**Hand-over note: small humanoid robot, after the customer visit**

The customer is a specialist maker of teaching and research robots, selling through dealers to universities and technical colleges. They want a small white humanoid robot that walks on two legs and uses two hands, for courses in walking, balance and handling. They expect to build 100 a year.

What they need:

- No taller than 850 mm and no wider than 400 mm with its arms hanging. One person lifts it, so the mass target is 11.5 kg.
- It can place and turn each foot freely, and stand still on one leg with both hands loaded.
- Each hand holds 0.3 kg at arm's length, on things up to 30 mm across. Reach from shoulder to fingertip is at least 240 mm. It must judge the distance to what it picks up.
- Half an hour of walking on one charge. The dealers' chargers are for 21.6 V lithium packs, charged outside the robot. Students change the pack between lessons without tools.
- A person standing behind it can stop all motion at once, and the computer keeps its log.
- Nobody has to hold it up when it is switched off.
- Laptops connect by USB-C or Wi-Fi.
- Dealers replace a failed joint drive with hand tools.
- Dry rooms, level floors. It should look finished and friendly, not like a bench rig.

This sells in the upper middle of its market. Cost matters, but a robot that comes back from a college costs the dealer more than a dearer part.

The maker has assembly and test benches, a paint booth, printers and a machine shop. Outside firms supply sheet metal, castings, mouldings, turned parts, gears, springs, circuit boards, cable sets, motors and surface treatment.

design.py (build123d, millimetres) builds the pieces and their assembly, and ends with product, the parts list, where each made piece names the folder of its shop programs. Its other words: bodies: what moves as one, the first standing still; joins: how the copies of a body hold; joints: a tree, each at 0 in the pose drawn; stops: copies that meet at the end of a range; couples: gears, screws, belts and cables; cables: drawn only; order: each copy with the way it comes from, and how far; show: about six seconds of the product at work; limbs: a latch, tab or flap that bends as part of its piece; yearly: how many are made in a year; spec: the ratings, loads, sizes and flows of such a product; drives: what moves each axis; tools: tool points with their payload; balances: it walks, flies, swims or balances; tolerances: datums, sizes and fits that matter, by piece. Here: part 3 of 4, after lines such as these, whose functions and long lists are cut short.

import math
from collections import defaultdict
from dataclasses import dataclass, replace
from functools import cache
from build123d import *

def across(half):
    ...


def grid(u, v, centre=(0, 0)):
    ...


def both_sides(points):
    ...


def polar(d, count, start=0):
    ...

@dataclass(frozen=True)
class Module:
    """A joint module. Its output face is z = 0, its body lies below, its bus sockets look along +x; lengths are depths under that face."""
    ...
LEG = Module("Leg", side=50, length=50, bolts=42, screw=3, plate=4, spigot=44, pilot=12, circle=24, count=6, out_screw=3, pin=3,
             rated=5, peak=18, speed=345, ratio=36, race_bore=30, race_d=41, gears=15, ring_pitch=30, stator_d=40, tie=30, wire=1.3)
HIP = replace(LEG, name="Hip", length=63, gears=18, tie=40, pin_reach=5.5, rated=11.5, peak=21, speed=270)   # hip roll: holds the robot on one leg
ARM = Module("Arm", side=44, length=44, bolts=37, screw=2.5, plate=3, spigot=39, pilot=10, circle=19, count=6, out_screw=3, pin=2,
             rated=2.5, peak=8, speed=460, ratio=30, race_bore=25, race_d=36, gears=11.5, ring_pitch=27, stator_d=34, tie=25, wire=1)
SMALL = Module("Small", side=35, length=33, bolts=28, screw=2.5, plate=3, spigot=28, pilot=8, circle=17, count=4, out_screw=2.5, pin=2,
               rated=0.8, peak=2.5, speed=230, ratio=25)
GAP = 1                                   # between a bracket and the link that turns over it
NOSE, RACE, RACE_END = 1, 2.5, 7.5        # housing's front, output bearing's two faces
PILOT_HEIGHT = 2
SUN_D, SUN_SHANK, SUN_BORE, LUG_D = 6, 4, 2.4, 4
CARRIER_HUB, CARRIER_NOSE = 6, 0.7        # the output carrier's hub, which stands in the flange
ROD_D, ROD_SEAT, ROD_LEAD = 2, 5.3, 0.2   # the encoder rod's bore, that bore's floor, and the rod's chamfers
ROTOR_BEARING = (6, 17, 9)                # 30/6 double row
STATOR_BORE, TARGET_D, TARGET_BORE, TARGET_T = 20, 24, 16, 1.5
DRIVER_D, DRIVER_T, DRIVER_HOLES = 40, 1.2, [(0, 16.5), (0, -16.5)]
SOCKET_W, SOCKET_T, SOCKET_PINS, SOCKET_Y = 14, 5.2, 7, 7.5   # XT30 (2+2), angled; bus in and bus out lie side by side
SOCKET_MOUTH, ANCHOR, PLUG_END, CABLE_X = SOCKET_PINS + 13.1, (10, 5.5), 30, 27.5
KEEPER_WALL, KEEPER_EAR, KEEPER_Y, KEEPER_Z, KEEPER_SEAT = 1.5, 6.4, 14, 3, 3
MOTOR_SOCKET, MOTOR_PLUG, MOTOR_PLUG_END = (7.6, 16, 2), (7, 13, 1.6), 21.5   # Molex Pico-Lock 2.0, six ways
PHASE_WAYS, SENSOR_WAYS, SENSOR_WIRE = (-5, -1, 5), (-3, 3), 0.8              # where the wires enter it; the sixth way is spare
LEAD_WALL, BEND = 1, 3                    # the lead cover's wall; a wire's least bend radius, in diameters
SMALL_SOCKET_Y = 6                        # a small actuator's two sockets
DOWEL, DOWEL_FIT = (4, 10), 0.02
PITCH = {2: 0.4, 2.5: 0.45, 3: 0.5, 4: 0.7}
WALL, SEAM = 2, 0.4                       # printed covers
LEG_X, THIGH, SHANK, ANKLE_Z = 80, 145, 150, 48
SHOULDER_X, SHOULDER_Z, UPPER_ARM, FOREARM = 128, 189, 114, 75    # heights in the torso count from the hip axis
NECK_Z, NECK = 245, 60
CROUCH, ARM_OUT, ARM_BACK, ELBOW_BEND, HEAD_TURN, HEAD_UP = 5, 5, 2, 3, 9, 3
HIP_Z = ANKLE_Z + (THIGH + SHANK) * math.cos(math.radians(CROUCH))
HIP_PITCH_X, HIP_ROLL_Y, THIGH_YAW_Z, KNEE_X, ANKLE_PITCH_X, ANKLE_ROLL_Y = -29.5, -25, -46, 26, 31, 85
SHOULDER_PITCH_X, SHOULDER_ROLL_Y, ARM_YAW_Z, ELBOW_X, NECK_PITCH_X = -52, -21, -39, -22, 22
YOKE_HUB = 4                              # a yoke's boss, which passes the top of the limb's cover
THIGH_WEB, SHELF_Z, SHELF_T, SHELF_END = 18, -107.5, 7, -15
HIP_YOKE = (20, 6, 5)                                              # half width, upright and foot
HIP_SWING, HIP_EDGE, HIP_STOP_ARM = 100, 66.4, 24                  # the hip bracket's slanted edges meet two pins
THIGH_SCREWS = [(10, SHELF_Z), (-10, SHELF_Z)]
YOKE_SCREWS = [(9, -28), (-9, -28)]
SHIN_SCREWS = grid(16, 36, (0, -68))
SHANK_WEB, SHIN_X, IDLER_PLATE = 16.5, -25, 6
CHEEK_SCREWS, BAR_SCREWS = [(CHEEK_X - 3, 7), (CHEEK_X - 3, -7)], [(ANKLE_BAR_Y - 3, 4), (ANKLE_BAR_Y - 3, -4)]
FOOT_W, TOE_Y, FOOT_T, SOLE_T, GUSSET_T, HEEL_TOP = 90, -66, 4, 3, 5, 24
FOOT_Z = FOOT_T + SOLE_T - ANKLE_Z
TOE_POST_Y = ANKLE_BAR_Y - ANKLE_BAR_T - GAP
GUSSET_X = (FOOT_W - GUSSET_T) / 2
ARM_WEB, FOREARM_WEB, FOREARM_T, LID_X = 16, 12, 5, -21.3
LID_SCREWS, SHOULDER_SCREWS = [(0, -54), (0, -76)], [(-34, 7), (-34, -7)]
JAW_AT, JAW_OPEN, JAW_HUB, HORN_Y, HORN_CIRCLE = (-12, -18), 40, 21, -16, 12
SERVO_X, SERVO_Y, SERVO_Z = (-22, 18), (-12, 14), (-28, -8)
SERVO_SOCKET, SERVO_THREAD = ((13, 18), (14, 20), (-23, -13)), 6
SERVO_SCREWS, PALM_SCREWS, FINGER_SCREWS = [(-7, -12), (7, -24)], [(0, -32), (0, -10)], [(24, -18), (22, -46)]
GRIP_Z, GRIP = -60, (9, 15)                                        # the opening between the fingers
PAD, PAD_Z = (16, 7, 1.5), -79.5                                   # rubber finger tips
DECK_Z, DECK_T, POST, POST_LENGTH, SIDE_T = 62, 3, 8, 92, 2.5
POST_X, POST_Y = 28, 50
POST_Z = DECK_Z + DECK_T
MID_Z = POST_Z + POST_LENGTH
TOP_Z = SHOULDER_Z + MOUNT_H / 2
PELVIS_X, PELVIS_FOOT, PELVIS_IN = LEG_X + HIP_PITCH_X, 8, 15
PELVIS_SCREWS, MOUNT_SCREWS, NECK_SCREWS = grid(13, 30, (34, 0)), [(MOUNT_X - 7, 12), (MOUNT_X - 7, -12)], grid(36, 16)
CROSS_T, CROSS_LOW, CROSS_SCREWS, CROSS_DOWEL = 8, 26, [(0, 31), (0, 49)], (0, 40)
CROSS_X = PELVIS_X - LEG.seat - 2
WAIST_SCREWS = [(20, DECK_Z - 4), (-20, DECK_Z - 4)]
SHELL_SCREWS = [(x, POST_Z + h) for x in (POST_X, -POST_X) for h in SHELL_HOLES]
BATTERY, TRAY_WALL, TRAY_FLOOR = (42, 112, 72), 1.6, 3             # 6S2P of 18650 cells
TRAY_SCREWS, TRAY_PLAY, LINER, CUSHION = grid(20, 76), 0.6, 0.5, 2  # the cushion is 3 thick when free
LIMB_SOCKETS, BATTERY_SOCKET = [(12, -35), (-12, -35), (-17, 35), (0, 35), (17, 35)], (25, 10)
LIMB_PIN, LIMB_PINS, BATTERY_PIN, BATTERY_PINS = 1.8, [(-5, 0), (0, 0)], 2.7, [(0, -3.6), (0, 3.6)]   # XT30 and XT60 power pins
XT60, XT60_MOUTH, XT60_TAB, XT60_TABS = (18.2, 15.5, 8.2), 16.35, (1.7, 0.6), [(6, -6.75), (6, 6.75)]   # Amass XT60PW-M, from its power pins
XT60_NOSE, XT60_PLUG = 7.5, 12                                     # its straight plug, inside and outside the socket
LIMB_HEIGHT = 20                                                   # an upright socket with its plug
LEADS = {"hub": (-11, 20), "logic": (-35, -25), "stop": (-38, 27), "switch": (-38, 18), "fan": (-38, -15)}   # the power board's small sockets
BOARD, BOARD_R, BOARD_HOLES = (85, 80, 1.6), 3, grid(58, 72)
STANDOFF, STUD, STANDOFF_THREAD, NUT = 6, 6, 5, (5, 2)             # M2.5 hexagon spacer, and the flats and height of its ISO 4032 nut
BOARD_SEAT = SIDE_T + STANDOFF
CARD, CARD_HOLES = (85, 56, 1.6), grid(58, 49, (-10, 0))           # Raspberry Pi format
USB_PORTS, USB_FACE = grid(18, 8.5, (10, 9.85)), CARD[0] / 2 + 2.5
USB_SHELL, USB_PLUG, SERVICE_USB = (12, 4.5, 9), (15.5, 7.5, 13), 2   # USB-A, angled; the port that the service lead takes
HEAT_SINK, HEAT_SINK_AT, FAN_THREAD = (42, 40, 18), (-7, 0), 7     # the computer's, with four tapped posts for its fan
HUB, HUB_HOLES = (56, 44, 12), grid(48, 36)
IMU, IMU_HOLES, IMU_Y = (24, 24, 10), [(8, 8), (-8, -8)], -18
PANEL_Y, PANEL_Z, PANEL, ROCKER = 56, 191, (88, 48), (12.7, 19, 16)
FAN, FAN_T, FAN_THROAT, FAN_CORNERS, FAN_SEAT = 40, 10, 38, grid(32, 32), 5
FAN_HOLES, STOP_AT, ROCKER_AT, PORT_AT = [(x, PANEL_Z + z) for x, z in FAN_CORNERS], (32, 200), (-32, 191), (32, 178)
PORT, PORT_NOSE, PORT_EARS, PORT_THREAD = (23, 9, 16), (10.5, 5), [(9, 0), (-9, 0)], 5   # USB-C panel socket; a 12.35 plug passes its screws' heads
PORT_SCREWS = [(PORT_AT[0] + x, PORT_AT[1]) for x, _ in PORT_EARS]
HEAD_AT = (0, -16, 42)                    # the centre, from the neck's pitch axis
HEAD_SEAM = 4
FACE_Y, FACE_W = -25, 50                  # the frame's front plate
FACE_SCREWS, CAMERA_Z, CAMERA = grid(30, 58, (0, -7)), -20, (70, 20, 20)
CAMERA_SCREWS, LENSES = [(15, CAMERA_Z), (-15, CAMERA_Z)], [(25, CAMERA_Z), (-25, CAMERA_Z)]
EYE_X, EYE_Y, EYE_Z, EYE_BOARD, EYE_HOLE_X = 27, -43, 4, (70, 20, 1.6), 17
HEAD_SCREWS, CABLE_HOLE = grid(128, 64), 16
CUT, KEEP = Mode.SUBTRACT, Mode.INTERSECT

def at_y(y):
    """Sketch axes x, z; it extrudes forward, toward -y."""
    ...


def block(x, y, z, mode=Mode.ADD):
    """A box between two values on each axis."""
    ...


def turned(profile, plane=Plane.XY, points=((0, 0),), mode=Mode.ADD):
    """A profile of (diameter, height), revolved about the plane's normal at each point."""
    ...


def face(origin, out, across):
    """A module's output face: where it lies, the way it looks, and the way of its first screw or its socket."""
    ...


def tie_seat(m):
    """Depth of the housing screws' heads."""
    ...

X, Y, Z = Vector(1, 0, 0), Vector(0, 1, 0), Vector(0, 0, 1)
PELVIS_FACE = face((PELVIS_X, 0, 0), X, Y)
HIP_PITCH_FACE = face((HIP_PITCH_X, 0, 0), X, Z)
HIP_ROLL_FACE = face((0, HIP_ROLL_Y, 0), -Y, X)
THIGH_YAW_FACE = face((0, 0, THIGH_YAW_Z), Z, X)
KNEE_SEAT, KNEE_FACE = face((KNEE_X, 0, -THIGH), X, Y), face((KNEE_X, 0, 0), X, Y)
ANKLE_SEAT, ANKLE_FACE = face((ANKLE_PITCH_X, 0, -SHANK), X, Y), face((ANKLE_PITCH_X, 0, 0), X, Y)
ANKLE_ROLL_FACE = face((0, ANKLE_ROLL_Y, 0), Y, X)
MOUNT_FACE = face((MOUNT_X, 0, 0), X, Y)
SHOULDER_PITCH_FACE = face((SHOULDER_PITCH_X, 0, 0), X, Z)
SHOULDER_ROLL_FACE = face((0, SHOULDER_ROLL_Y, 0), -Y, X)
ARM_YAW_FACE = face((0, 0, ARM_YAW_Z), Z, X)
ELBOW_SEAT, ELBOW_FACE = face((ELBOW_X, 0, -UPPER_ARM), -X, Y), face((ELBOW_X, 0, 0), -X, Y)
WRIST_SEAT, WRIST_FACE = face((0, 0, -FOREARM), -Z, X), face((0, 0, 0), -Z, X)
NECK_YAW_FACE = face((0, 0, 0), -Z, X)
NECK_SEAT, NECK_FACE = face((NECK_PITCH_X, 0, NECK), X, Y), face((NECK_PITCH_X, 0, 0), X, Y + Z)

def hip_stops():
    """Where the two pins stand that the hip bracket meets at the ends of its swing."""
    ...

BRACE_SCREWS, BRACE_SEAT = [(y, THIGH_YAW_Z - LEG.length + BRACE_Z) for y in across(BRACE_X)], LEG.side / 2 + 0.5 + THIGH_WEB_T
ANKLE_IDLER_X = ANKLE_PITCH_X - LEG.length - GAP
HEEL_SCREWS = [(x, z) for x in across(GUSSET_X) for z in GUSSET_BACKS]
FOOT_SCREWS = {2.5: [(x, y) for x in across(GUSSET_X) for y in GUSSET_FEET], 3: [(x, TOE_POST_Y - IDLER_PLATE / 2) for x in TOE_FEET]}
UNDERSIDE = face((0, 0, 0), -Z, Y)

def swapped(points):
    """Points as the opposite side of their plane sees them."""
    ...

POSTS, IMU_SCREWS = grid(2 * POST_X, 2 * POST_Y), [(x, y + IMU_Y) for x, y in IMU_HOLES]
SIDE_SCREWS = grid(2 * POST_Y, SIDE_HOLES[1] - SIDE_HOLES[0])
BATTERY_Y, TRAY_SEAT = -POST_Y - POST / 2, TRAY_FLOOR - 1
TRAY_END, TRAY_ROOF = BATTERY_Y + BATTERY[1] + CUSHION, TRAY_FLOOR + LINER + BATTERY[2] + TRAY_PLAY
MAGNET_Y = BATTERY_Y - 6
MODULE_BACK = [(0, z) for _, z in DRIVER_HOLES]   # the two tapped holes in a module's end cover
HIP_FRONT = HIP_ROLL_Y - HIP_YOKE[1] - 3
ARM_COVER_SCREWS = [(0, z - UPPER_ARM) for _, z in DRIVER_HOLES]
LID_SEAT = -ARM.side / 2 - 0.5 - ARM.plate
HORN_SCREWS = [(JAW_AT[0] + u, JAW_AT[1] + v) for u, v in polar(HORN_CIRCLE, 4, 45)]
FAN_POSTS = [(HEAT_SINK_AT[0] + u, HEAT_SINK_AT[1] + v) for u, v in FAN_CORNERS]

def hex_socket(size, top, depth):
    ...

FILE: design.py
def make_sunk_screw(d, length):
    with BuildPart() as screw:
        turned([(0, -length), (d, -length), (d, -0.62 * d), (2.24 * d, 0), (0, 0)])
        hex_socket({2.5: 1.5, 3: 2, 4: 2.5}[d], 0, 0.44 * d)
    return screw.part


def make_tapping_screw(d, length):
    with BuildPart() as screw:
        turned([(0, -length), (0.2 * d, -length), (d, 0.8 * d - length), (d, 0), (1.9 * d, 0), (1.9 * d, 0.48 * d), (1.25 * d, 0.83 * d), (0, 0.83 * d)])
        block(across(0.45 * d), across(0.1 * d), (0.4 * d, d), CUT)
        block(across(0.1 * d), across(0.45 * d), (0.4 * d, d), CUT)
    return screw.part


# ---------------------------------------------------------------- where every copy stands, what it moves with, and the order of work
placed, bodies = defaultdict(list), {"torso": []}
joins, joints, couples, drives, end_stops, groups, cables, tools, units = [], [], [], [], [], [], [], [], {}
M3x10, M25x8 = "Sunk screw M3x10", "Sunk screw M2.5x8"   # every screw in metal is set with medium thread lock


def point(frame, *xyz):
    return [round(v, 3) for v in (frame * Pos(*xyz)).position]


def way(frame, direction):
    return [round(v, 6) for v in (frame * Pos(direction)).position - frame.position]


def put(piece, body, place):
    placed[piece].append(place)
    bodies.setdefault(body, []).append(name := f"{piece}-{len(placed[piece])}")
    return name


def step(copies, frame, direction, travel):
    return {"put": [copies] if isinstance(copies, str) else copies, "from": way(frame, direction), "travel": travel}


def steered(copy, frame, *moves):
    return {"put": [copy], "path": [way(frame, move) for move in moves]}


def group(name, first, *steps):
    groups.append({"group": name, "steps": [{"put": [first] if isinstance(first, str) else first}, *steps]})
    return "@" + name


def screws(kind, body, frame, points):
    """Screws that go in against the frame's z, as one step."""
    return step([put(kind, body, frame * Pos(*p)) for p in points], frame, Z, float(kind.rpartition("x")[2]) + 4)


def side_screws(kind, body, frame, direction, seat, points):
    """The same, with the heads toward an axis of the frame; points as for rounds()."""
    spot = lambda u, v: (seat, u, v) if direction.X else (u, seat, v) if direction.Y else (u, v, seat)
    copies = [put(kind, body, frame * Plane(spot(*p), z_dir=direction).location) for p in points]
    return step(copies, frame, direction, float(kind.rpartition("x")[2]) + 4)


def bearing(name, outer_body, inner_body, place):
    return [put(f"{name} outer ring", outer_body, place), put(f"{name} inner ring", inner_body, place)]


def hinge(name, on, moves, frame, axis, span=None, pose=0):
    joints.append({"name": name, "type": "hinge", "on": on, "moves": moves, "at": point(frame, 0, 0, 0), "axis": axis})
    if span:
        joints[-1]["range"] = [end - pose for end in span]


def build_module(m, name, fixed, moving, case, out, idler):
    """Motor, reducer, bearings, two encoders and driver of one limb joint."""
    rotor, n, kin, back = f"{name} rotor", m.name, m.kin.name, case * Pos(0, 0, -m.back)
    housing, motor = put(f"{n} gear housing", fixed, case), put(f"{n} motor housing", fixed, case)
    race = bearing(f"{kin} output bearing", fixed, moving, case * Pos(0, 0, -RACE_END))
    ring, carrier, sun = put(f"{n} ring gear", fixed, case), put(f"{n} planet carrier", moving, out), put(f"{n} sun gear", rotor, case)
    stage, flange, rod = put(f"{n} first stage", f"{name} stage", case), put(f"{kin} output flange", moving, out), put(f"{n} encoder rod", moving, out)
    spindle = bearing("Rotor bearing", fixed, rotor, case * Pos(0, 0, -m.ring_end - ROTOR_BEARING[2]))
    stator, hub, magnets = put(f"{n} stator", fixed, case), put(f"{n} rotor hub", rotor, case), put(f"{n} rotor", rotor, case)
    targets = case * Pos(0, 0, -m.target - TARGET_T)
    fast, slow, cup = put("Rotor encoder magnet", rotor, targets), put("Output encoder magnet", moving, targets), put("Magnet cup", moving, targets)
    cover = put("Leg idler cover" if idler else f"{kin} end cover", fixed, back * Pos(0, 0, m.kin.back))
    board, sockets = put("Driver board", fixed, back * Rot(180, 0, 0)), [put("Bus socket", fixed, back * Pos(0, y)) for y in across(SOCKET_Y)]
    header, plug = put("Motor socket", fixed, back), put("Motor plug", fixed, back)
    seal = put("Plug seal", fixed, back * Pos(m.side / 2, 0))
    joins.extend([[race[0], housing, "glue"], [race[1], flange, "glue"], [spindle[0], motor, "glue"], [spindle[1], hub, "glue"],
                  [sun, hub, "press"], [stator, motor, "glue"], [magnets, hub, "glue"], [fast, hub, "glue"], [rod, carrier, "glue"], [ring, housing, "glue"],
                  [carrier, flange, "glue"], [cup, rod, "glue"], [slow, cup, "glue"], [seal, motor, "glue"], [plug, header, "snap"],
                  *([socket, board, "solder"] for socket in (*sockets, header))])
    # The sun is pressed in while the motor is open, with the hub's back on an anvil.
    drive = group(f"{name} motor", motor, step(spindle, case, Z, 15), step(stator, case, -Z, 35),
                  step(group(f"{name} rotor set", hub, step(magnets, case, Z, 30), step(fast, case, -Z, 10)), case, -Z, 35), step(sun, case, Z, 15))
    driver = group(f"{name} driver", cover, step(group(f"{name} board", board, step([*sockets, header], case, -Z, 10)), case, Z, 15),
                   screws("Cap screw M2x4", fixed, back, DRIVER_HOLES))
    unit = group(f"{name} module", housing, step(race, case, -Z, 30),
                 step(group(f"{name} reducer", [ring, carrier, stage], step(rod, case, -Z, 25)), case, -Z, 35), step(flange, case, Z, 15),
                 screws("Sunk screw M3x6", moving, out * Pos(0, 0, PILOT_HEIGHT), [(0, 0)]), step(drive, case, -Z, 40),
                 step(group(f"{name} target", cup, step(slow, case, -Z, 10)), case, -Z, 10),
                 step(seal, case, -Z, 10), step(driver, case, -Z, 10),
                 side_screws(f"Cap screw M{m.screw}x{m.tie}", fixed, case, -Z, -tie_seat(m), grid(m.bolts, m.bolts)), step(plug, case, -X, 20),
                 step(put(f"{n} lead cover", fixed, case), case, -X, 15),
                 side_screws("Cap screw M2x4", fixed, case, -X, -m.side / 2 - LEAD_WALL, m.lead_screws))
    return unit, [stator, magnets], [carrier, stage, sun], sockets


@dataclass
class Joint:
    """One driven axis. The carrier link holds the module's housing; the other link sits on its output."""
    name: str
    m: Module
    carrier: str
    driven: str
    seat: Location        # the output face, as the carrier's holes lie
    out: Location         # the same, as the driven link's holes lie
    socket: list          # the way that the sockets look
    axis: list
    span: tuple
    pose: float = 0
    idler: bool = False
    inverted: bool = False    # the housing rides on the outer link

    def __post_init__(self):
        m, outward = self.m, way(self.seat, Z)
        self.case = face(self.seat.position, outward, self.socket).location
        on, moves = (self.driven, self.carrier) if self.inverted else (self.carrier, self.driven)
        hinge(self.name, on, moves, self.case * Pos(0, 0, -5), self.axis, self.span, self.pose)
        if m is SMALL:
            by = [put("Small actuator case", self.carrier, self.case), put("Small actuator output", self.driven, self.out)]
            self.unit = group(f"{self.name} module", by)
        else:
            self.unit, by, gears, self.sockets = build_module(m, self.name, self.carrier, self.driven, self.case, self.out, self.idler)
            stage, rotor, last_ratio = f"{self.name} stage", f"{self.name} rotor", 1 + m.ring_pitch / SUN_D
            hinge(stage, self.carrier, stage, self.case * Pos(0, 0, -m.stage), self.axis)
            hinge(rotor, self.carrier, rotor, self.case * Pos(0, 0, -m.ring_end - ROTOR_BEARING[2] / 2), self.axis)
            couples.extend([{"follows": stage, "drive": self.name, "ratio": -last_ratio if self.inverted else last_ratio, "between": gears[:2], "unit": True},
                            {"follows": rotor, "drive": stage, "ratio": m.ratio / last_ratio, "between": gears[1:], "unit": True}])
        drives.append({"joint": self.name, "by": by, "rated": m.rated, "peak": m.peak, "speed": m.speed, "brake": False})
        units[self.name] = self

    def housing_screws(self):
        return screws(M3x10 if self.m.kin is LEG else M25x8, self.carrier, self.case * Pos(0, 0, -GAP), grid(self.m.bolts, self.m.bolts))

    def mounted(self):
        return step(self.unit, self.case, -Z, 60), self.housing_screws()

    def plugged(self):
        """Steps that plug the bus in and out, and screw the keeper over the plugs."""
        m, back = self.m, self.case * Pos(0, 0, -self.m.back)
        plugs = [put("Bus plug", self.carrier, back * Pos(0, y)) for y in across(SOCKET_Y)]
        joins.extend([plug, socket, "press"] for plug, socket in zip(plugs, self.sockets))
        return (step(plugs, back, X, 15), step(put(f"{m.kin.name} plug keeper", self.carrier, back), back, X, 15),
                side_screws("Cap screw M2x6", self.carrier, back, X, m.side / 2 + KEEPER_SEAT, [(y, KEEPER_Z) for y in across(KEEPER_Y)]))

    def output_screws(self, thickness=0):
        m, thickness = self.m, thickness or self.m.plate
        length = 2 * math.ceil((thickness + (6 if m.kin is LEG else 5)) / 2)
        return screws(f"Sunk screw M{m.out_screw}x{length}", self.driven, self.out * Pos(0, 0, thickness), polar(m.circle, m.count))

    def takes(self, link, thickness=0):
        return step(link, self.out, Z, 60), self.output_screws(thickness)

def idler(name, seat, seat_body, pin, pin_body, place):
    """A 688 bearing pressed into its seat; the place's z points into the seat."""
    rings = bearing("Idler bearing", seat_body, pin_body, place)
    joins.extend([[rings[0], seat, "press"], [rings[1], pin, "glue"]])   # a weak retaining compound, which a puller frees
    return group(name, seat, step(rings, place, -Z, 10))


def last(piece):
    return f"{piece}-{len(placed[piece])}"


TORSO = Pos(0, 0, HIP_Z)
frames = {"torso": TORSO}


def build_leg(side, s):
    """Gives the steps that fit the pelvis half, and those that hang the leg on it. The right side's links are the left side's, turned over or round."""
    hip, yoke, thigh, shank, ankle, foot = (f"{side} {part}" for part in ("hip", "hip yoke", "thigh", "shank", "ankle", "foot"))
    over, about = Rot(0, 90 - 90 * s, 0), Rot(0, 0, 90 - 90 * s)
    H = TORSO * Pos(s * LEG_X, 0, 0) * Rot(-CROUCH, 0, 0)
    K = H * Pos(0, 0, -THIGH) * Rot(2 * CROUCH, 0, 0)
    A = K * Pos(0, 0, -SHANK) * Rot(-CROUCH, 0, 0)
    frames.update({hip: H, yoke: H, thigh: H, shank: K, ankle: A, foot: A})

    pitch = Joint(f"{side} hip pitch", LEG, "torso", hip, TORSO * about * PELVIS_FACE.location, H * over * HIP_PITCH_FACE.location,
                  way(TORSO, Y), way(H, -X), across(HIP_SWING), CROUCH)
    roll = Joint(f"{side} hip roll", HIP, hip, yoke, *[H * HIP_ROLL_FACE.location] * 2, way(H, -Z), way(H, -s * Y), (-15, 60))
    yaw = Joint(f"{side} thigh yaw", LEG, thigh, yoke, *[H * THIGH_YAW_FACE.location] * 2, way(H, Y), way(H, s * Z), (-60, 60), inverted=True)
    knee = Joint(f"{side} knee", LEG, thigh, shank, *[K * about * KNEE_FACE.location] * 2, way(H, Y), way(K, X), (0, 130), 2 * CROUCH, True)
    knee_pin = last("Leg idler cover")
    tilt = Joint(f"{side} ankle pitch", LEG, shank, ankle, K * about * ANKLE_SEAT.location, A * over * ANKLE_FACE.location,
                 way(K, Z), way(A, -X), (-50, 50), CROUCH, True)
    ankle_pin = last("Leg idler cover")
    lean = Joint(f"{side} ankle roll", LEG, ankle, foot, *[A * ANKLE_ROLL_FACE.location] * 2, way(A, Z), way(A, -s * Y), (-25, 25))

    bracket, swing = put("Pelvis bracket", "torso", TORSO * about), put("Hip bracket", hip, H * over)
    pins = [put("Dowel pin", "torso", TORSO * face((s * CROSS_X, y, z), s * X, Y).location) for y, z in hip_stops()]
    joins.extend([pin, bracket, "press"] for pin in pins)
    end_stops.extend({"joint": pitch.name, "at": end - CROUCH, "between": [swing, pin]} for end, pin in zip((HIP_SWING, -HIP_SWING), pins))
    pelvis = [step(group(f"{side} pelvis", bracket, step(pins, TORSO, s * X, 15), *pitch.mounted()), TORSO, s * X, 20),
              side_screws("Sunk screw M4x16", "torso", TORSO * about, X, PELVIS_X - GAP, CROSS_SCREWS)]
    cheek, underside = put("Ankle cheek", ankle, A * over), FOOT_Z - FOOT_T
    plate, sole = put("Foot plate", foot, A * Pos(0, 0, underside)), put("Sole", foot, A * Pos(0, 0, -ANKLE_Z))
    joins.append([sole, plate, "glue"])
    lower = group(
        f"{side} lower leg", put("Shank plate", shank, K * about), *tilt.mounted(), *tilt.plugged(),
        step(put("Shin", shank, K * Pos(s * (KNEE_X + SHIN_X) / 2, 0, 0)), K, -s * X, 60),
        side_screws(M3x10, shank, K * about, X, KNEE_X + LEG.plate, SHIN_SCREWS),
        *tilt.takes(group(f"{side} ankle set", put("Ankle bracket", ankle, A * over), step(lean.unit, A, -Y, 80), lean.housing_screws())),
        step(idler(f"{side} ankle idler", cheek, ankle, ankle_pin, shank, A * over * face((ANKLE_IDLER_X, 0, 0), -X, Y).location), A, -s * X, 70),
        side_screws(M3x10, ankle, A * over, Y, ANKLE_ROLL_Y - GAP, CHEEK_SCREWS),
        side_screws(M3x10, ankle, A * over, X, ANKLE_PITCH_X + LEG.plate, BAR_SCREWS), *lean.plugged(),
        *lean.takes(group(f"{side} heel", put("Heel plate", foot, A),
                          step([put("Foot gusset", foot, A * Pos(x, 0, 0)) for x in across(GUSSET_X)], A, -Y, 20),
                          side_screws("Sunk screw M2.5x10", foot, A, Y, ANKLE_ROLL_Y + LEG.plate, HEEL_SCREWS))),
        step(idler(f"{side} toe idler", put("Toe post", foot, A), foot, cheek, ankle, A * at_y(TOE_POST_Y).location), A, -Y, 20),
        step(plate, A, -Z, 20), side_screws("Sunk screw M2.5x10", foot, A, -Z, underside, FOOT_SCREWS[2.5]),
        side_screws(M3x10, foot, A, -Z, underside, FOOT_SCREWS[3]), step(sole, A, -Z, 20))
    leg = group(
        f"{side} leg", put("Thigh link", thigh, H * about), steered(yaw.unit, H, -7.5 * Z, -70 * s * X), yaw.housing_screws(), *knee.mounted(),
        side_screws("Sunk screw M3x12", thigh, H * about, X, BRACE_SEAT, BRACE_SCREWS),
        *yaw.takes(put("Hip yoke", yoke, H), HIP_YOKE[2] + YOKE_HUB), *knee.takes(lower), *knee.plugged(),
        step(idler(f"{side} knee idler", put("Shank idler plate", shank, K * about), shank, knee_pin, thigh,
                   K * about * face((SHIN_X, 0, 0), -X, Y).location), K, -s * X, 20),
        side_screws("Sunk screw M3x12", shank, K * about, -X, SHIN_X - IDLER_PLATE, SHIN_SCREWS),
        step(put("Thigh front cover", thigh, H), H, -Y, 60), side_screws("Cap screw M3x8", thigh, H, -Y, -THIGH_WEB - 3, THIGH_SCREWS))
    return pelvis, [
        *pitch.takes(swing), step(group(f"{side} hip drive", roll.unit, *roll.plugged()), roll.case, -Z, 60), roll.housing_screws(), *pitch.plugged(),
        step(put(f"{side.capitalize()} hip cover", hip, H), H, s * X, 60),
        side_screws("Cap screw M2x6", hip, H, Y, HIP_ROLL_Y + HIP.length + 2, swapped(MODULE_BACK)),
        *roll.takes(leg, HIP_YOKE[1]), *yaw.plugged(),
        step(put("Thigh rear cover", thigh, H), H, Y, 60), side_screws("Cap screw M3x8", thigh, H, Y, THIGH_WEB + 3, THIGH_SCREWS),
        step(put("Hip front cover", yoke, H), H, -Y, 20), side_screws("Sunk screw M3x8", yoke, H, -Y, HIP_FRONT, YOKE_SCREWS)]


def build_hand(side, s, W, wrist):
    """Gives the steps that build the claw on the wrist; its jaw opens outward."""
    hand, jaw, title = f"{side} hand", f"{side} jaw", side.capitalize()
    sided = lambda points: [(-s * x, z) for x, z in points]
    S = W * Pos(0, 0, JAW_AT[1]) * Rot(0, 90 + 90 * s, 0) * Pos(0, 0, -JAW_AT[1])
    servo = [put("Claw servo case", hand, S), put("Claw servo horn", jaw, S)]
    rear, finger = put(f"{title} palm rear", hand, W), put(f"{title} jaw", jaw, W)

    def padded(piece, body, sign):
        tip = put("Finger pad", body, W * face((0, 0, PAD_Z), sign * X, Y).location)
        joins.append([tip, piece, "glue"])
        return group(f"{body} tip", piece, step(tip, W, -sign * X, 10))

    hinge(f"{side} claw", hand, jaw, S * Pos(JAW_AT[0], SERVO_Y[0] + 3, JAW_AT[1]), way(W, -s * Y), (0, JAW_OPEN))
    drives.append({"joint": f"{side} claw", "by": servo, "rated": 0.6, "peak": 2.4, "speed": 330, "brake": False})
    tools.append({"on": rear, "at": point(W, 0, 0, GRIP_Z), "payload_kg": 0.3})
    return [*wrist.takes(put("Hand frame", hand, W)), step(servo, W, -Y, 40),
            side_screws("Cap screw M2x8", hand, W, Y, SERVO_Y[1] + SMALL.plate, SERVO_SCREWS),
            step(padded(finger, jaw, s), W, s * X, 50), side_screws("Cap screw M2x6", jaw, W, -Y, HORN_Y - 3, sided(HORN_SCREWS)),
            step(padded(rear, hand, -s), W, Y, 40), side_screws("Cap screw M2.5x6", hand, W, Y, SERVO_Y[1] + SMALL.plate + 3.5, PALM_SCREWS),
            step(put(f"{title} palm front", hand, W), W, -Y, 40), side_screws("Tapping screw 2.9x9.5", hand, W, Y, 3, sided(FINGER_SCREWS))]


def build_arm(side, s):
    """Gives the shoulder's mount, the steps that fit the shoulder to it, and those that hang the arm on."""
    shoulder, yoke, upper, fore, hand = (f"{side} {part}" for part in ("shoulder", "shoulder yoke", "upper arm", "forearm", "hand"))
    over, about, title = Rot(0, 90 - 90 * s, 0), Rot(0, 0, 90 - 90 * s), side.capitalize()
    M = TORSO * Pos(0, 0, SHOULDER_Z) * about
    S = TORSO * Pos(s * SHOULDER_X, 0, SHOULDER_Z) * Rot(ARM_BACK, 0, 0)
    U = S * Rot(0, -s * ARM_OUT, 0)
    E = U * Pos(0, 0, -UPPER_ARM) * Rot(-ELBOW_BEND, 0, 0)
    W = E * Pos(0, 0, -FOREARM)
    frames.update({shoulder: S, yoke: U, upper: U, fore: E, hand: W})

    pitch = Joint(f"{side} shoulder pitch", ARM, "torso", shoulder, M * MOUNT_FACE.location, S * over * SHOULDER_PITCH_FACE.location,
                  way(TORSO, Y), way(S, -X), (-150, 150), -ARM_BACK)
    roll = Joint(f"{side} shoulder roll", ARM, shoulder, yoke, S * SHOULDER_ROLL_FACE.location, U * SHOULDER_ROLL_FACE.location,
                 way(S, -s * X), way(S, -s * Y), (0, 120), ARM_OUT)
    yaw = Joint(f"{side} arm yaw", ARM, upper, yoke, *[U * ARM_YAW_FACE.location] * 2, way(U, Y), way(U, s * Z), (-90, 90), inverted=True)
    elbow = Joint(f"{side} elbow", ARM, upper, fore, *[E * about * ELBOW_FACE.location] * 2, way(U, Y), way(E, -X), (0, 115), ELBOW_BEND)
    wrist = Joint(f"{side} wrist", SMALL, fore, hand, *[W * WRIST_FACE.location] * 2, way(W, Y), way(W, s * Z), (-90, 90))

    mount = group(f"{side} shoulder drive", put("Shoulder mount", "torso", M), *pitch.mounted())
    forearm = group(f"{side} forearm set", put("Forearm link", fore, E * about), step(wrist.unit, E, Z, 90), wrist.housing_screws(),
                    *build_hand(side, s, W, wrist))
    arm = group(
        f"{side} arm", put("Upper arm link", upper, U * about), steered(yaw.unit, U, -6.1 * Z, 60 * s * X), yaw.housing_screws(), *elbow.mounted(),
        *yaw.takes(put("Shoulder yoke", yoke, U), ARM.plate + YOKE_HUB), *elbow.takes(forearm, FOREARM_T), *elbow.plugged(),
        step(put("Arm lid", upper, U * about), U, -s * X, 20), side_screws("Sunk screw M2.5x6", upper, U * about, -X, LID_SEAT - 3, LID_SCREWS))
    return mount, [
        *pitch.takes(put("Shoulder bracket", shoulder, S * over)),
        step(group(f"{side} roll drive", roll.unit, *roll.plugged()), roll.case, -Z, 60), roll.housing_screws(), *pitch.plugged(), *roll.takes(arm), *yaw.plugged(),
        step(put(f"{title} arm cover", upper, U), U, s * X, 60), side_screws("Cap screw M2x6", upper, U * about, X, ELBOW_X + ARM.length + 2, ARM_COVER_SCREWS),
        step(put(f"{title} shoulder front cover", shoulder, S), S, -Y, 50),
        side_screws("Cap screw M2.5x6", shoulder, S * over, -Y, SHOULDER_ROLL_Y + GAP - 3, SHOULDER_SCREWS),
        step(put(f"{title} shoulder rear cover", shoulder, S), S, Y, 50),
        side_screws("Cap screw M2x6", shoulder, S, Y, SHOULDER_ROLL_Y + ARM.length + 2, MODULE_BACK)]


def build_head():
    """Gives the neck on its mount, and the steps that put the head on."""
    B = TORSO * Pos(0, 0, NECK_Z)
    N = B * Rot(0, 0, HEAD_TURN)
    P = N * Pos(0, 0, NECK) * Rot(-HEAD_UP, 0, 0)
    C = P * Pos(*HEAD_AT)
    frames.update({"neck": N, "head": C})
    yaw = Joint("neck yaw", SMALL, "neck", "torso", N * NECK_YAW_FACE.location, B * NECK_YAW_FACE.location, way(N, Y), way(N, Z), (-80, 80),
                HEAD_TURN, inverted=True)
    nod = Joint("neck pitch", SMALL, "neck", "head", N * NECK_SEAT.location, P * NECK_FACE.location, way(N, Y), way(N, X), (-20, 40), -HEAD_UP)
    neck = group("neck set", put("Neck link", "neck", N), step(yaw.unit, N, Z, 90), yaw.housing_screws(), *nod.mounted(),
                 *yaw.takes(put("Neck mount", "torso", B)))
    shell, visor = put("Face shell", "head", C), put("Visor", "head", C)
    hood, seal = put("Lens hood", "head", C), put("Hood seal", "head", C)
    joins.extend([[visor, shell, "glue"], [hood, shell, "glue"], [seal, hood, "glue"]])
    eyes = C * face((0, EYE_Y + EYE_BOARD[2], EYE_Z), -Y, X).location
    frame, grommet = put("Head frame", "head", P), put("Grommet", "head", C * face((0, FACE_Y, EYE_Z), Y, X).location)
    joins.append([grommet, frame, "snap"])
    front = group("face", shell, *(step(part, C, -Y, 30) for part in (hood, seal, visor)), step(put("Eye board", "head", eyes), C, Y, 60),
                  side_screws("Tapping screw 2.2x6.5", "head", C, Y, EYE_Y + EYE_BOARD[2], [(x, EYE_Z) for x in across(EYE_HOLE_X)]),
                  step(group("camera set", frame, step(grommet, C, Y, 10), step(put("Stereo camera", "head", C), C, -Y, 30),
                             side_screws("Cap screw M3x8", "head", C, Y, FACE_Y + SMALL.plate, CAMERA_SCREWS)), C, Y, 70),
                  side_screws("Tapping screw 2.9x9.5", "head", C, Y, FACE_Y + SMALL.plate, FACE_SCREWS))
    return neck, [steered(front, C, 2.5 * X, -90 * Y), nod.output_screws(), step(put("Rear head shell", "head", C), C, Y, 90),
                  side_screws("Tapping screw 2.9x9.5", "head", C, Y, HEAD_SEAM + 3, HEAD_SCREWS)]


def board_frame(s):
    """The underside of the board on that side."""
    return TORSO * face((s * (POST_X + POST / 2 + BOARD_SEAT), 0, POST_Z + POST_LENGTH / 2), s * X, s * Y).location


def build_side(name, B, board, holes, *more):
    """A side plate with its board."""
    P = B * Pos(0, 0, -BOARD_SEAT)
    unit = group(f"{name} set", put("Side plate", "torso", P), step([put("Standoff", "torso", P * Pos(*p, SIDE_T)) for p in holes], P, Z, 12),
                 step([put("Standoff nut", "torso", P * Pos(*p, -NUT[1])) for p in holes], P, -Z, 8), step(board, P, Z, 20),
                 screws("Cap screw M2.5x6", "torso", B * Pos(0, 0, BOARD[2]), holes), *more)
    return [step(unit, P, Z, 30), screws("Cap screw M3x8", "torso", P * Pos(0, 0, SIDE_T), SIDE_SCREWS)]


def build_computer():
    """Gives the steps that fit it, and the one that plugs in the service port's lead, which comes with the back shell."""
    B = board_frame(1)
    board, sink = put("Computer", "torso", B), B * Pos(*HEAT_SINK_AT, HEAT_SINK[2])
    plugs = [put("USB plug", "torso", B * Pos(USB_FACE, *port)) for port in USB_PORTS]
    joins.extend([plug, board, "press"] for plug in plugs)
    service = plugs.pop(SERVICE_USB)
    return [*build_side("computer", B, board, CARD_HOLES, step(put("Computer fan", "torso", sink), B, Z, 20),
                        screws("Cap screw M3x10", "torso", sink * Pos(0, 0, FAN_SEAT), FAN_CORNERS)),
            *(step(plug, B, X, 20) for plug in plugs)], step(service, B, X, 20)


def build_power():
    B = board_frame(-1)
    board, top = put("Power board", "torso", B), B * Pos(0, 0, BOARD[2])
    sockets = [put("Battery socket", "torso", top * Pos(*BATTERY_SOCKET)), *(put("Limb socket", "torso", top * Pos(*p)) for p in LIMB_SOCKETS)]
    plug = put("Supply plug", "torso", top * Pos(*BATTERY_SOCKET))
    joins.extend([*([socket, board, "solder"] for socket in sockets), [plug, sockets[0], "press"]])
    return [*build_side("power board", B, group("power board", board, step(sockets, B, Z, 15)), BOARD_HOLES), step(plug, B, X, 20)]


def build_shells():
    T = TORSO
    panel = lambda x, z, depth=0: T * face((x, PANEL_Y - depth, z), Y, -X).location
    back, hatch = put("Back shell", "torso", T), put("Battery hatch", "torso", T)
    switch = put("Power switch", "torso", panel(*ROCKER_AT))
    joins.append([switch, back, "snap"])
    rear = group("back", back, step(put("Fan", "torso", panel(0, PANEL_Z, WALL)), T, -Y, 60), side_screws("Cap screw M3x8", "torso", T, Y, PANEL_Y, FAN_HOLES),
                 step(put("Service port", "torso", panel(*PORT_AT, WALL)), T, -Y, 60), side_screws("Cap screw M2.5x6", "torso", T, Y, PANEL_Y, PORT_SCREWS),
                 step([switch, put("Stop button", "torso", panel(*STOP_AT))], T, Y, 50),
                 step(put("Stop button nut", "torso", panel(*STOP_AT, WALL + 3)), T, -Y, 60))
    chest = [step(put("Chest shell", "torso", T), T, -Y, 110), side_screws("Cap screw M3x8", "torso", T, -Y, BATTERY_Y - 3, SHELL_SCREWS)]
    magnets = [put("Hatch magnet", "torso", T * face((x, MAGNET_Y, z), -Y, X).location) for x, z in SHELL_SCREWS]
    for magnet, screw in zip(magnets, chest[1]["put"]):
        joins.extend([[magnet, hatch, "glue"], [magnet, screw, "magnet"]])
    bay = T * Pos(0, 0, POST_Z + TRAY_FLOOR + LINER)
    pack, plug = put("Battery", "torso", bay), put("Battery plug", "torso", bay)
    joins.append([pack, "battery latch", "snap"])
    joins.append([plug, pack, "press"])   # its sprung contacts grip, and fingers pull it off
    return [step(rear, T, Y, 110), side_screws("Cap screw M3x8", "torso", T, Y, 3 - BATTERY_Y, SHELL_SCREWS), *chest,
            step(pack, T, -Y, 150), step(plug, T, -Y, 30),
            step(group("hatch", hatch, step(magnets, T, Y, 10)), T, -Y, 40)]


def build_robot():
    T, sides = TORSO, (("left", 1), ("right", -1))
    legs, arms, (neck, head) = [build_leg(*side) for side in sides], [build_arm(*side) for side in sides], build_head()
    level = lambda z: T * Pos(0, 0, z)
    antenna, tray = put("Antenna", "torso", T * face((0, TRAY_END + TRAY_WALL, 110), Y, X).location), put("Battery tray", "torso", level(POST_Z))
    lining = [put("Battery liner", "torso", level(POST_Z + TRAY_FLOOR)), put("Battery cushion", "torso", level(POST_Z))]
    joins.extend([part, tray, "glue"] for part in (antenna, *lining))
    cross = put("Pelvis cross member", "torso", T)
    dowels = [put("Dowel pin", "torso", T * face((s * (CROSS_X - DOWEL[1] / 2), *CROSS_DOWEL), s * X, Y).location) for _, s in sides]
    joins.extend([pin, cross, "press"] for pin in dowels)
    pelvis = group("pelvis", cross, *(step(pin, T, s * X, 15) for pin, (_, s) in zip(dowels, sides)), *(move for half, _ in legs for move in half))
    chest = group("chest frame", put("Middle deck", "torso", level(MID_Z)),
                  step(put("Bus hub", "torso", level(MID_Z + DECK_T)), T, Z, 30), screws("Cap screw M2.5x6", "torso", level(MID_Z + DECK_T + 3), HUB_HOLES),
                  *(step(mount, T, Z, 30) for mount, _ in arms), side_screws("Cap screw M3x8", "torso", T, -Z, MID_Z, both_sides(MOUNT_SCREWS)),
                  step(group("collar", put("Top deck", "torso", level(TOP_Z)), step(neck, T, Z, 30),
                             side_screws("Cap screw M3x8", "torso", T, -Z, TOP_Z, NECK_SCREWS)), T, Z, 30),
                  screws("Cap screw M3x8", "torso", level(TOP_Z + DECK_T), both_sides(MOUNT_SCREWS)))
    computer, service = build_computer()
    return [{"put": [put("Lower deck", "torso", level(DECK_Z))]},
            step(put("Inertial sensor", "torso", T * Pos(0, IMU_Y, DECK_Z) * UNDERSIDE.location), T, -Z, 20),
            side_screws("Cap screw M2.5x6", "torso", T * Pos(0, IMU_Y, 0), -Z, DECK_Z - 3, IMU_HOLES),
            step([put("Post", "torso", T * Pos(x, y, POST_Z)) for x, y in POSTS], T, Z, 20), side_screws("Cap screw M3x10", "torso", T, -Z, DECK_Z, POSTS),
            step(pelvis, T, -Z, 20), screws("Sunk screw M4x10", "torso", level(POST_Z), both_sides(PELVIS_SCREWS)),
            *(move for F in (T, T * Rot(0, 0, 180))
              for move in (step(put("Waist cover", "torso", F), F, -Y, 70), side_screws("Cap screw M3x8", "torso", F, -Y, -LEG.side / 2 - 3, WAIST_SCREWS))),
            step(tray, T, Z, 100), screws("Sunk screw M3x6", "torso", level(POST_Z + TRAY_SEAT), TRAY_SCREWS), step(antenna, T, Y, 10),
            step(lining, T, -Y, 130),
            *computer, *build_power(),
            step(chest, T, Z, 30), screws("Cap screw M3x10", "torso", level(MID_Z + DECK_T), POSTS),
            *(move for _, limb in legs + arms for move in limb), service, *build_shells(), *head]


main_line = build_robot()

# A hand hangs beside its thigh and the heels stand close, so the limbs are spread before these axes run to their ends.
named = {joint["name"]: joint for joint in joints}
for near, far in (("left", "right"), ("right", "left")):
    named[f"{near} hip roll"]["after"] = {f"{near} shoulder roll": 80, f"{far} knee": 110}
    named[f"{near} thigh yaw"]["after"] = {f"{near} shoulder roll": 80, f"{near} hip roll": 10}
    named[f"{near} shoulder roll"]["after"] = {f"{near} shoulder pitch": 45}
    named[f"{near} arm yaw"]["after"] = named[f"{near} wrist"]["after"] = {f"{near} shoulder roll": 15}

# ---------------------------------------------------------------- wiring
# Rails. Battery: 21.6 V (25.2 V full), 50 A peak, XT60 and 2 x 4 mm2 to the power board and its 30 A main fuse.
#   Motor bus: 21.6 V, 22 A lasting, behind a 30 A relay and a soft-start transistor switch in series. The stop button's closed contact and the
#   power switch lie in series in the relay's coil line and in the gate line, so either cuts all drives, within a millisecond and by two means.
#   Logic: 5 V 5 A from the board's step-down converter, behind a 3 A fuse and the power switch; the stop button leaves it on. It gives 4.2 A:
#   the computer (JST VH, 10 A) with its own fan, the eyes and, by USB, the hub, inertial sensor and camera; and the back's fan.
#   No lead fits another's socket: stop button JST PH with three ways, power switch PH with two, fan XH, computer VH, hub GH.
# Five buses leave the power board on XT30 (2+2) plugs, 15 A lasting and 30 A peak: a power pair and a twisted CAN FD pair from the hub.
#   Each leg: 15 A fuse, 2 x 1.5 mm2. Each arm, as far as its claw: 7.5 A fuse, 2 x 0.75 mm2. Neck: 5 A fuse, 2 x 0.75 mm2.
#   The controller shares out the current, for half a second at a time: 24 A to a leg (three joints at their peak), 12 A to an arm, 48 A in all.
#   Every module has a socket in and a socket out, and each stretch is a lead of its own. The hub and the last plug hold the 120 ohms.
# Each limb motor has three phase wires (legs 0.5 mm2, 8 A peak; arms 0.25 mm2, 5 A) and two for its thermistor, which plug from outside into the
#   driver board of its module; that board also carries both encoder chips. Wrist, neck and claw drives have theirs inside. There are no brakes.
#   The loops hold the length that each joint's whole range takes, and their pull ends in the plug keepers.
# At lasting torque a hip roll motor takes 3.9 A and loses about 9 W, another leg motor 2.2 A and 5 W, an arm motor 1.4 A and 4 W.
# The pack is charged outside the robot.
LEG_BUS_D, SUPPLY_D, BUS_D, SIGNAL_D, WIRE_D = 4.5, 4.2, 3.5, 3, 2


def cable(d, start, *stops, end=None, s=1, finish="black rubber"):
    """Stops are (body, x, y, z) in that body's frame, for the left side; start and end are the ways that it leaves and arrives."""
    spots = [Vector(point(frames[body], s * x, y, z)) for body, x, y, z in stops]
    ways = [((b - a).normalized() + (c - b).normalized()).normalized() for a, b, c in zip(spots, spots[1:], spots[2:])]
    first, final = (way(frames[stop[0]], Vector(s * v.X, v.Y, v.Z)) for stop, v in ((stops[0], start), (stops[-1], end)))
    cables.append({"d": d, "finish": finish, "through": [[stop[0], list(spot), list(v)] for stop, spot, v in zip(stops, spots, [first, *ways, final])]})


def inside(d, start, *spots, end, **more):
    cable(d, start, *(("torso", *spot) for spot in spots), end=end, **more)


def on_board(u, v, height):
    return -(POST_X + POST / 2 + BOARD_SEAT + BOARD[2] + height), -u, POST_Z + POST_LENGTH / 2 + v


def lead(name):
    return on_board(*LEADS[name], 8)


def bus(k):
    return on_board(*LIMB_SOCKETS[k], LIMB_HEIGHT)


def supply(k):
    return on_board(BATTERY_SOCKET[0] + XT60_MOUTH + XT60_PLUG, BATTERY_SOCKET[1] + BATTERY_PINS[k][1], XT60[2] / 2)


def phase_leads(unit):
    """Five wires side by side: from the windings out through the housing's channel, down under the lead cover, and in to the motor's plug."""
    m = unit.m
    bend, high, low = BEND * m.wire, -m.split - 0.1 - m.wire / 2, -m.back - DRIVER_T - MOTOR_SOCKET[2] / 2
    route = [(3 - m.stator_d / 2, -m.floor - 0.3, (Z - 3 * X).normalized())]
    for centre, angles in ((high - bend, range(0, 91, 30)), (low + bend, range(90, 181, 30))):
        for sin, cos in ((math.sin(a), math.cos(a)) for a in map(math.radians, angles)):
            route.append((bend * (1 - sin) - m.lead_x, centre + bend * cos, -cos * X - sin * Z))
    if m.lead_x - bend > MOTOR_PLUG_END:
        route.append((-MOTOR_PLUG_END, low, X))
    for d, ways in ((m.wire, PHASE_WAYS), (SENSOR_WIRE, SENSOR_WAYS)):
        cables.extend({"d": d, "finish": "black plastic", "through": [[unit.carrier, point(unit.case, x, y, z), way(unit.case, v)] for x, z, v in route]}
                      for y in ways)


def wire_side(side, s):
    hip, thigh, shank, ankle, shoulder, upper, fore, hand = (
        f"{side} {part}" for part in ("hip", "thigh", "shank", "ankle", "shoulder", "upper arm", "forearm", "hand"))
    cable(LEG_BUS_D, X, ("torso", 8.3, CABLE_X, -SOCKET_Y), ("torso", 27, 33, -4), ("torso", 44, 54, 2.5), (hip, -23.5, 67.5, 3), (hip, -13, 70, -9),
          (hip, -7.5, 60, -21.5), (hip, -SOCKET_Y, 35.4, -CABLE_X), end=-Y, s=s)   # to the hip roll
    cable(LEG_BUS_D, Y, (hip, SOCKET_Y, 35.4, -CABLE_X), (hip, 10.5, 56.5, -28), (hip, 6.5, 67.5, -33.5), (hip, -1, 71, -40.5), (hip, -8.5, 66.5, -47),
          (thigh, -13.5, 54.5, -50.5), (thigh, -10.5, 37, -55), (thigh, -8.5, 29.5, -65), (thigh, -SOCKET_Y, CABLE_X, -88.2), end=-Z, s=s)   # thigh yaw
    cable(LEG_BUS_D, -Z, (thigh, SOCKET_Y, CABLE_X, -93.4), (thigh, 1.5, 27.5, -109.5), (thigh, -4.5, 27.5, -132), (thigh, -16.2, CABLE_X, SOCKET_Y - THIGH),
          end=-X, s=s)   # knee
    cable(LEG_BUS_D, X, (thigh, -16.2, CABLE_X, -SOCKET_Y - THIGH), (thigh, 5.5, 28, -158.5), (thigh, 19, 29, -179), (shank, 17, 15, -71),
          (shank, 15, 3, -100.5), (shank, 8.5, -3.5, -115), (shank, -11.2, -SOCKET_Y, CABLE_X - SHANK), end=-X, s=s)   # ankle pitch
    cable(LEG_BUS_D, X, (shank, -11.2, SOCKET_Y, CABLE_X - SHANK), (shank, 13, 13.5, -122.5), (shank, 30, 30, -122.5), (ankle, 34, 46.5, 30),
          (ankle, 26, 61, 29.5), (ankle, 11.5, 65.5, 28.5), (ankle, -2, 59, 28), (ankle, -SOCKET_Y, 42.8, CABLE_X), end=-Y, s=s)   # ankle roll
    cable(BUS_D, X, ("torso", 39.8, CABLE_X, SHOULDER_Z + SOCKET_Y), ("torso", 62, 32, 194.5), ("torso", 73.5, 32, 185.5), (shoulder, -48.5, 16.5, -17.5),
          (shoulder, -39.5, -5, -21), (shoulder, -29.5, -13.5, -16), (shoulder, -24, -14, -0.5), (shoulder, -25, -7, 7.5), (shoulder, -CABLE_X, 15.2, SOCKET_Y),
          end=Y, s=s)   # shoulder roll
    cable(BUS_D, Y, (shoulder, -CABLE_X, 20.4, -SOCKET_Y), (shoulder, -23.5, 46.5, -5.5), (shoulder, -11.5, 59.5, -8), (shoulder, 2.5, 61.5, -16),
          (upper, 10.5, 51.5, -30.5), (upper, 9, 32.5, -52), (upper, SOCKET_Y, CABLE_X, -75.2), end=-Z, s=s)   # arm yaw
    cable(BUS_D, -Z, (upper, -SOCKET_Y, CABLE_X, -80.4), (upper, -1.5, 27.5, -100.5), (upper, 14.2, CABLE_X, SOCKET_Y - UPPER_ARM), end=X, s=s)   # elbow
    cable(BUS_D, -X, (upper, 14.2, CABLE_X, -SOCKET_Y - UPPER_ARM), (upper, -5, 33, -118.5), (upper, -15.5, 49.5, -114), (upper, -17, 59, -121.5),
          (upper, -15, 59.5, -132), (upper, -11, 50.5, -140), (upper, -6.5, 25, -146), (fore, -SMALL_SOCKET_Y, 20, -43.5), end=-Z, s=s)   # wrist
    cable(BUS_D, -Z, (fore, SMALL_SOCKET_Y, 20, -50), (fore, 10.5, 23.5, -65.5), (hand, 17.5, 32.5, -2), (hand, 19.5, 45, -12.5), (hand, 9.5, 54, -21.5),
          (hand, -6, 50, -23.5), (hand, -14, 36.5, -20.5), (hand, -15.5, 20, -18), end=-Y, s=s)   # claw


for unit in units.values():
    if unit.m is not SMALL:
        phase_leads(unit)
wire_side("left", 1)
wire_side("right", -1)
inside(SUPPLY_D, -Y, supply(0), (-42.5, -63.5, 117.5), (-31.5, -71, 118), (-8, -67.7, 123), end=X, finish="red rubber")   # battery, plus
inside(SUPPLY_D, -Y, supply(1), (-42.5, -63, 124), (-33, -68, 122.5), (-8, -63.3, 123), end=X)   # battery, minus
inside(LEG_BUS_D, -X, bus(0), (-73, -9, 77.5), (-80, 0, 82), (-79.5, 12.5, 85), (-72, 25, 82.5), (-57.5, 32, 74), (-33.5, 34, 55), (-16.5, 36, 47),
       (11.5, 36, 41.5), (23.5, 33.5, 32), (25.5, 30.5, 20.5), (19.5, 28.5, 11), (8.3, CABLE_X, SOCKET_Y), end=-X)   # left leg
inside(LEG_BUS_D, -X, bus(1), (-72.5, 15.5, 77.5), (-78, 24.5, 80.5), (-76, 35, 82), (-67.5, 42.5, 80), (-53, 43, 71), (-41, 36.5, 55.5), (-32.5, 30, 27.5),
       (-22.5, 28, 12), (-8.3, CABLE_X, SOCKET_Y), end=X)   # right leg
inside(BUS_D, -X, bus(2), (-72.5, 19, 149.5), (-76.5, 25, 160.5), (-68.5, 31.5, 174.5), (-45, 34, 184), (-6.5, 31, 184), (34.6, CABLE_X, SHOULDER_Z - SOCKET_Y),
       end=X)   # left arm
inside(BUS_D, -X, bus(3), (-77, 4.5, 147.5), (-84, 19.5, 154), (-74, 32, 165.5), (-62.5, 32, 174), (-39.8, CABLE_X, SHOULDER_Z - SOCKET_Y), end=X)   # right arm
cable(BUS_D, -X, ("torso", *bus(4)), ("torso", -82.5, -20, 152), ("torso", -88.5, -28, 164.5), ("torso", -78, -44.5, 183.5), ("torso", -53.5, -58, 196),
      ("torso", -30, -57.5, 209), ("torso", -19, -40.5, 220.5), ("torso", -23, -12.5, 223.5), ("torso", -23, 10.5, 227), ("neck", -12, 22.5, -2.5),
      ("neck", -SMALL_SOCKET_Y, 20, 25), end=Z)   # neck yaw
cable(BUS_D, Z, ("neck", SMALL_SOCKET_Y, 20, 31.5), ("neck", 10, 20, 56.5), ("neck", 5.5, 20, 63.5), ("neck", -3, 20, NECK + SMALL_SOCKET_Y),
      end=-X)   # neck pitch
cable(SIGNAL_D, Z, ("torso", 54.6, 52, 137.8), ("torso", 53.5, 47, 175), ("torso", 43, 37, 205), ("torso", 18.5, 29.5, 230), ("torso", -9.5, 30.5, 255),
      ("head", -17.5, 54.5, -63), ("head", -18.5, 49, -35.5), ("head", -12.5, 33.5, -18), ("head", -4, 9, -15), ("head", 0, FACE_Y, CAMERA_Z),
      end=-Y)   # camera
cable(SIGNAL_D, X, ("torso", 50.5, 8, 135.5), ("torso", 73, 12.5, 140.5), ("torso", 86.5, 23, 154.5), ("torso", 86.5, 34, 175.5), ("torso", 72, 39, 198.5),
      ("torso", 42, 34.5, 222), ("torso", 14, 28, 245.5), ("neck", 3.5, 28, 29.5), ("neck", -1, 25, 62), ("neck", -1.5, 10.5, 86.5), ("head", -0.5, -3, 0),
      ("head", 0, EYE_Y + EYE_BOARD[2], EYE_Z), end=-Y)   # eyes, three cores
inside(SIGNAL_D, Z, (46.1, 52, 137.8), (46.5, 45.5, 151), (51, 21.5, 155), (56, -21, 154), (49, -48.5, 156), (33, -60.5, 160), (17, -56.5, 164.5),
       (11, -42, 166), end=Y)   # hub, USB
inside(SIGNAL_D, -Z, (46.1, 52, 104.2), (46, 47.5, 72), (41, 40, 59), (20, 28.5, 50.5), (6, 15, 53.5), (0, -6, 57), end=-Y)   # inertial sensor
inside(SIGNAL_D, -Z, (54.6, 52, 104.2), (56, 48.5, 94), (59.5, 38, 89.5), (62.5, 27.5, 94.5), (63.5, 24.5, 106), (64, 36, 130), (70, 45, 155), (80.5, 43.5, 185.5),
       (75.5, 43.5, 195), (67.5, 43, 197.5), (60, 42.5, 194), (52.5, 42, 182), (43.5, 42, 178),
       end=-X)   # service port, with slack to plug it in while the back shell is off
inside(1.2, Z, (63.5, -12, 131), (61.5, -12, 135.5), (56.5, -12, 137), (50.5, -12, 136), end=-X)   # computer's fan, from the pin header
inside(1.2, X, (20, 62.1, 110), (31.5, 61, 105.5), (39.5, 55, 93.5), (41.5, 42.5, 88), end=-Y)   # antenna
inside(SIGNAL_D, -X, lead("logic"), (-61.5, 38, 89.5), (-65.5, 48, 101), (-53, 60.5, 115.5), (-22, 68.5, 128), (14.5, 67.5, 137), (39.5, 53, 142.5),
       (64, 21.5, 143), (72.5, -4.5, 140.5), (65.5, -23.5, 137), (50.5, -30, 135.5), end=-X)   # 5 V

inside(SIGNAL_D, -X, lead("hub"), (-65.5, 6, 133), (-75, -10.5, 140), (-71, -31.5, 149.5), (-54.5, -47.5, 158.5), (-32.5, -51.5, 164.5), (-15.5, -43.5, 166),
       (-9, -27, 166), end=Y)   # hub, CAN pairs
inside(WIRE_D, -X, lead("stop"), (-64, 38.5, 143.5), (-71.5, 40.5, 161), (-64.5, 42.5, 182.5), (-41.5, 43, 200.5), (-14.5, 40.5, 203.5), (27, 37, 200),
       end=X)   # stop button
inside(WIRE_D, -X, lead("switch"), (-62.5, 39.5, 135), (-67, 42, 155.5), (-55, 43, 183.5), (-38.4, 43, 191), end=X)   # power switch
inside(WIRE_D, -X, lead("fan"), (-60, 38.5, 100), (-65.5, 41, 117), (-56.5, 44.5, 145.5), (-38, 48, 170), (-20, 49, 177), end=X)   # fan


# ---------------------------------------------------------------- list of pieces
WHITE, BLACK, GREY, BRIGHT = "#ece5d6 paint", "#1c1c1e anodised aluminium", "#55555a anodised aluminium", "#a8a49c anodised aluminium"


def made(material, finish, *names):
    return {name: {"folder": name.lower().replace(" ", "_"), "material": material, "finish": finish} for name in names}


def bought(what, material, finish, grams, threads=()):
    return {"bought": what, "material": material, "finish": finish, "grams": grams, **({"threads": list(threads)} if threads else {})}


def tapped(d, ends):
    return [{"male": False, "d": d, "pitch": PITCH[d], "from": list(a), "to": list(b)} for a, b in ends]


def module_pieces(m, motor, grams):
    n, reducer = m.name, f"two-stage planetary reducer {m.ratio}:1, {m.ring_d} mm, hollow suns, {m.rated} N m lasting, {m.peak} N m peak"
    return {**made("aluminium 6061-T6", GREY, f"{n} gear housing", f"{n} motor housing"), **made("aluminium 7075-T6", "aluminium", f"{n} rotor hub"),
            **made("stainless steel 304", "stainless steel", f"{n} encoder rod"), **made("PA12", "black plastic", f"{n} lead cover"),
            f"{n} stator": bought(motor, "electrical steel", "copper", grams[0]), f"{n} rotor": bought(motor, "steel", "blackened steel", grams[1]),
            f"{n} ring gear": bought(reducer, "steel", "blackened steel", grams[2]),
            f"{n} planet carrier": bought(reducer, "steel", "steel", grams[3], tapped(3, [((0, 0, -CARRIER_NOSE), (0, 0, -ROD_SEAT))])),
            f"{n} first stage": bought(reducer, "steel", "steel", grams[4]), f"{n} sun gear": bought(reducer, "steel", "steel", 1.5)}


def section_pieces(m, grams):
    """What the modules of one section share."""
    n, race = m.name, f"slim crossed roller bearing {m.race_bore}x{m.race_d}x5, sealed"
    return {**made("aluminium 6061-T6", GREY, f"{n} end cover"), **made("aluminium 7075-T6", "aluminium", f"{n} output flange"),
            **made("PA12", "black plastic", f"{n} plug keeper"),
            f"{n} output bearing outer ring": bought(race, "steel", "steel", grams[0]),
            f"{n} output bearing inner ring": bought(race, "steel", "steel", grams[1])}


SCREW_STANDARD = {"Cap": "ISO4762", "Sunk": "ISO10642", "Tapping": "TAPPING"}
ACTUATOR = "35 mm planetary servo actuator 25:1, 24 V, 2.5 N m peak, with two encoders and CAN FD driver"
MOTOR = "frameless outer-rotor brushless motor {}, 14 poles, with thermistor, {} N m/A, {} W lasting, 24 V, peak {} A"
SERVO = "low-profile CAN bus servo with steel gears, 24 V, 0.6 N m lasting, 2.4 N m stall"
STOP = "12 mm latching mushroom stop button, normally closed, 24 V 3 A"
pieces = {
    **module_pieces(LEG, MOTOR.format(4008, 0.07, 35, 8), (60, 28, 74, 33, 15)), **section_pieces(LEG, (15, 7)),
    **module_pieces(HIP, MOTOR.format(4018, 0.09, 65, 8), (128, 58, 89, 38, 18)),
    **module_pieces(ARM, MOTOR.format(3405, 0.065, 25, 5), (27, 18, 43, 21, 9)), **section_pieces(ARM, (13, 6)),
    **made("aluminium 6061-T6", GREY, "Leg idler cover"),
    **made("aluminium 7075-T6", BLACK, "Pelvis bracket", "Hip bracket", "Hip yoke", "Thigh link", "Shank plate", "Shank idler plate", "Ankle bracket",
           "Ankle cheek", "Heel plate", "Shoulder mount", "Shoulder bracket", "Shoulder yoke", "Upper arm link", "Forearm link"),
    **made("aluminium 6061-T6", BLACK, "Shin", "Toe post", "Foot plate", "Hand frame", "Neck mount", "Head frame", "Lower deck", "Middle deck",
           "Top deck", "Side plate", "Post", "Pelvis cross member"),
    **made("aluminium 6061-T6", BRIGHT, "Foot gusset"), **made("aluminium 7075-T6", BRIGHT, "Neck link"),
    **made("PA12", WHITE, "Chest shell", "Back shell", "Battery hatch", "Face shell", "Rear head shell", "Left hip cover", "Right hip cover", "Hip front cover",
           "Thigh front cover", "Thigh rear cover", "Left shoulder front cover", "Left shoulder rear cover", "Right shoulder front cover",
           "Right shoulder rear cover", "Left arm cover", "Right arm cover", "Arm lid", "Left palm front", "Left palm rear", "Left jaw",
           "Right palm front", "Right palm rear", "Right jaw"),
    **made("PA12", "#77757a paint", "Waist cover"), **made("PA12", "grey plastic", "Battery tray"), **made("PA12", "black paint", "Lens hood"),
    **made("PC", "#16161a plastic", "Visor"),   # smoked sheet that looks black, but lets camera and eyes through
    **made("rubber NR", "black rubber", "Sole", "Finger pad"), **made("aluminium 6061-T6", "aluminium", "Magnet cup"),
    **made("FR4", "green plastic", "Driver board", "Power board", "Eye board"),
    **{f"Rotor bearing {ring} ring": bought("double-row ball bearing 30/6-2Z, 6x17x9", "steel", "steel", grams) for ring, grams in (("outer", 7), ("inner", 3))},
    **{f"Idler bearing {ring} ring": {"bought": "BEARING 688"} for ring in ("outer", "inner")},
    # The ring's fourteen poles give the rotor's electrical angle at its rim, and cancel on the axis, where the output's disc is read.
    "Rotor encoder magnet": bought("bonded encoder ring magnet 24x16x1.5, 14 poles on its face", "steel", "nickel", 2.3),
    "Output encoder magnet": bought("encoder disc magnet 3x1.5, diametric", "steel", "nickel", 0.1),
    "Small actuator case": bought(ACTUATOR, "aluminium", "#77757a anodised aluminium", 125,
                                  tapped(2.5, [((*p, -SMALL.seat), (*p, -SMALL.seat - 7)) for p in grid(SMALL.bolts, SMALL.bolts)])),
    "Small actuator output": bought(ACTUATOR, "steel", "steel", 22, tapped(2.5, [((*p, 0), (*p, -6.5)) for p in polar(SMALL.circle, SMALL.count)])),
    "Claw servo case": bought(SERVO, "PA6", "black plastic", 48, tapped(2, [((x, SERVO_Y[1], z), (x, SERVO_Y[1] - SERVO_THREAD, z)) for x, z in SERVO_SCREWS])),
    "Claw servo horn": bought(SERVO, "aluminium", "aluminium", 2, tapped(2, [((x, HORN_Y, z), (x, SERVO_Y[0] - 0.3, z)) for x, z in HORN_SCREWS])),
    "Battery": bought("lithium-ion battery pack 6S2P 21.6 V 5 Ah, 50 A peak, with protection board, thermistor and pull loop", "ABS", "#27458c plastic", 640),
    "Computer": bought("RK3588S single-board computer 85x56 with heat sink and radio, 5 V 15 W", "aluminium", "#20402c plastic", 85,
                       tapped(3, [((*p, HEAT_SINK[2]), (*p, HEAT_SINK[2] - FAN_THREAD)) for p in FAN_POSTS])),
    "Computer fan": bought("fan 40x40x10, 5 V 1 W, 3.8 L/s and 47 Pa, with counterbored corners", "PBT-GF30", "black plastic", 14),
    "Bus hub": bought("five-channel USB to CAN FD hub, 5 V 1 W", "ABS", "dark grey plastic", 40),
    "Inertial sensor": bought("nine-axis inertial sensor, USB, 5 V 0.3 W", "aluminium", "#a02820 anodised aluminium", 11),
    "Stereo camera": bought("stereo depth camera, USB 3, 5 V 2 W", "aluminium", "black plastic", 55,
                            tapped(3, [((x, FACE_Y, z), (x, FACE_Y - 7, z)) for x, z in CAMERA_SCREWS])),
    "Fan": bought("fan 40x40x10, 5 V 1 W, with threaded corners", "PBT-GF30", "black plastic", 14, tapped(3, [((*p, 0), (*p, -FAN_T)) for p in FAN_CORNERS])),
    "Stop button": bought(STOP, "PA6", "red plastic", 12, [{"male": True, "d": 12, "pitch": 0.75, "from": [0, 0, 0], "to": [0, 0, -9]}]),
    "Stop button nut": bought("panel nut M12x0.75", "brass", "nickel", 2, [{"male": False, "d": 12, "pitch": 0.75, "from": [0, 0, 0], "to": [0, 0, 3]}]),
    "Power switch": bought("snap-in rocker switch 21x15, 24 V 10 A", "PA6", "black plastic", 5),
    "Service port": bought("USB-C panel socket with two M2.5 inserts, moulded on its lead, 5 V 3 A", "PA6", "black plastic", 6,
                           tapped(2.5, [((*p, 0), (*p, -PORT_THREAD)) for p in PORT_EARS])),
    "Limb socket": bought("XT30 (2+2) upright keyed socket and plug, 30 A peak", "PA6", "black plastic", 3),
    "Bus socket": bought("XT30 (2+2) angled keyed board socket, 30 A peak", "PA6", "black plastic", 1.5),
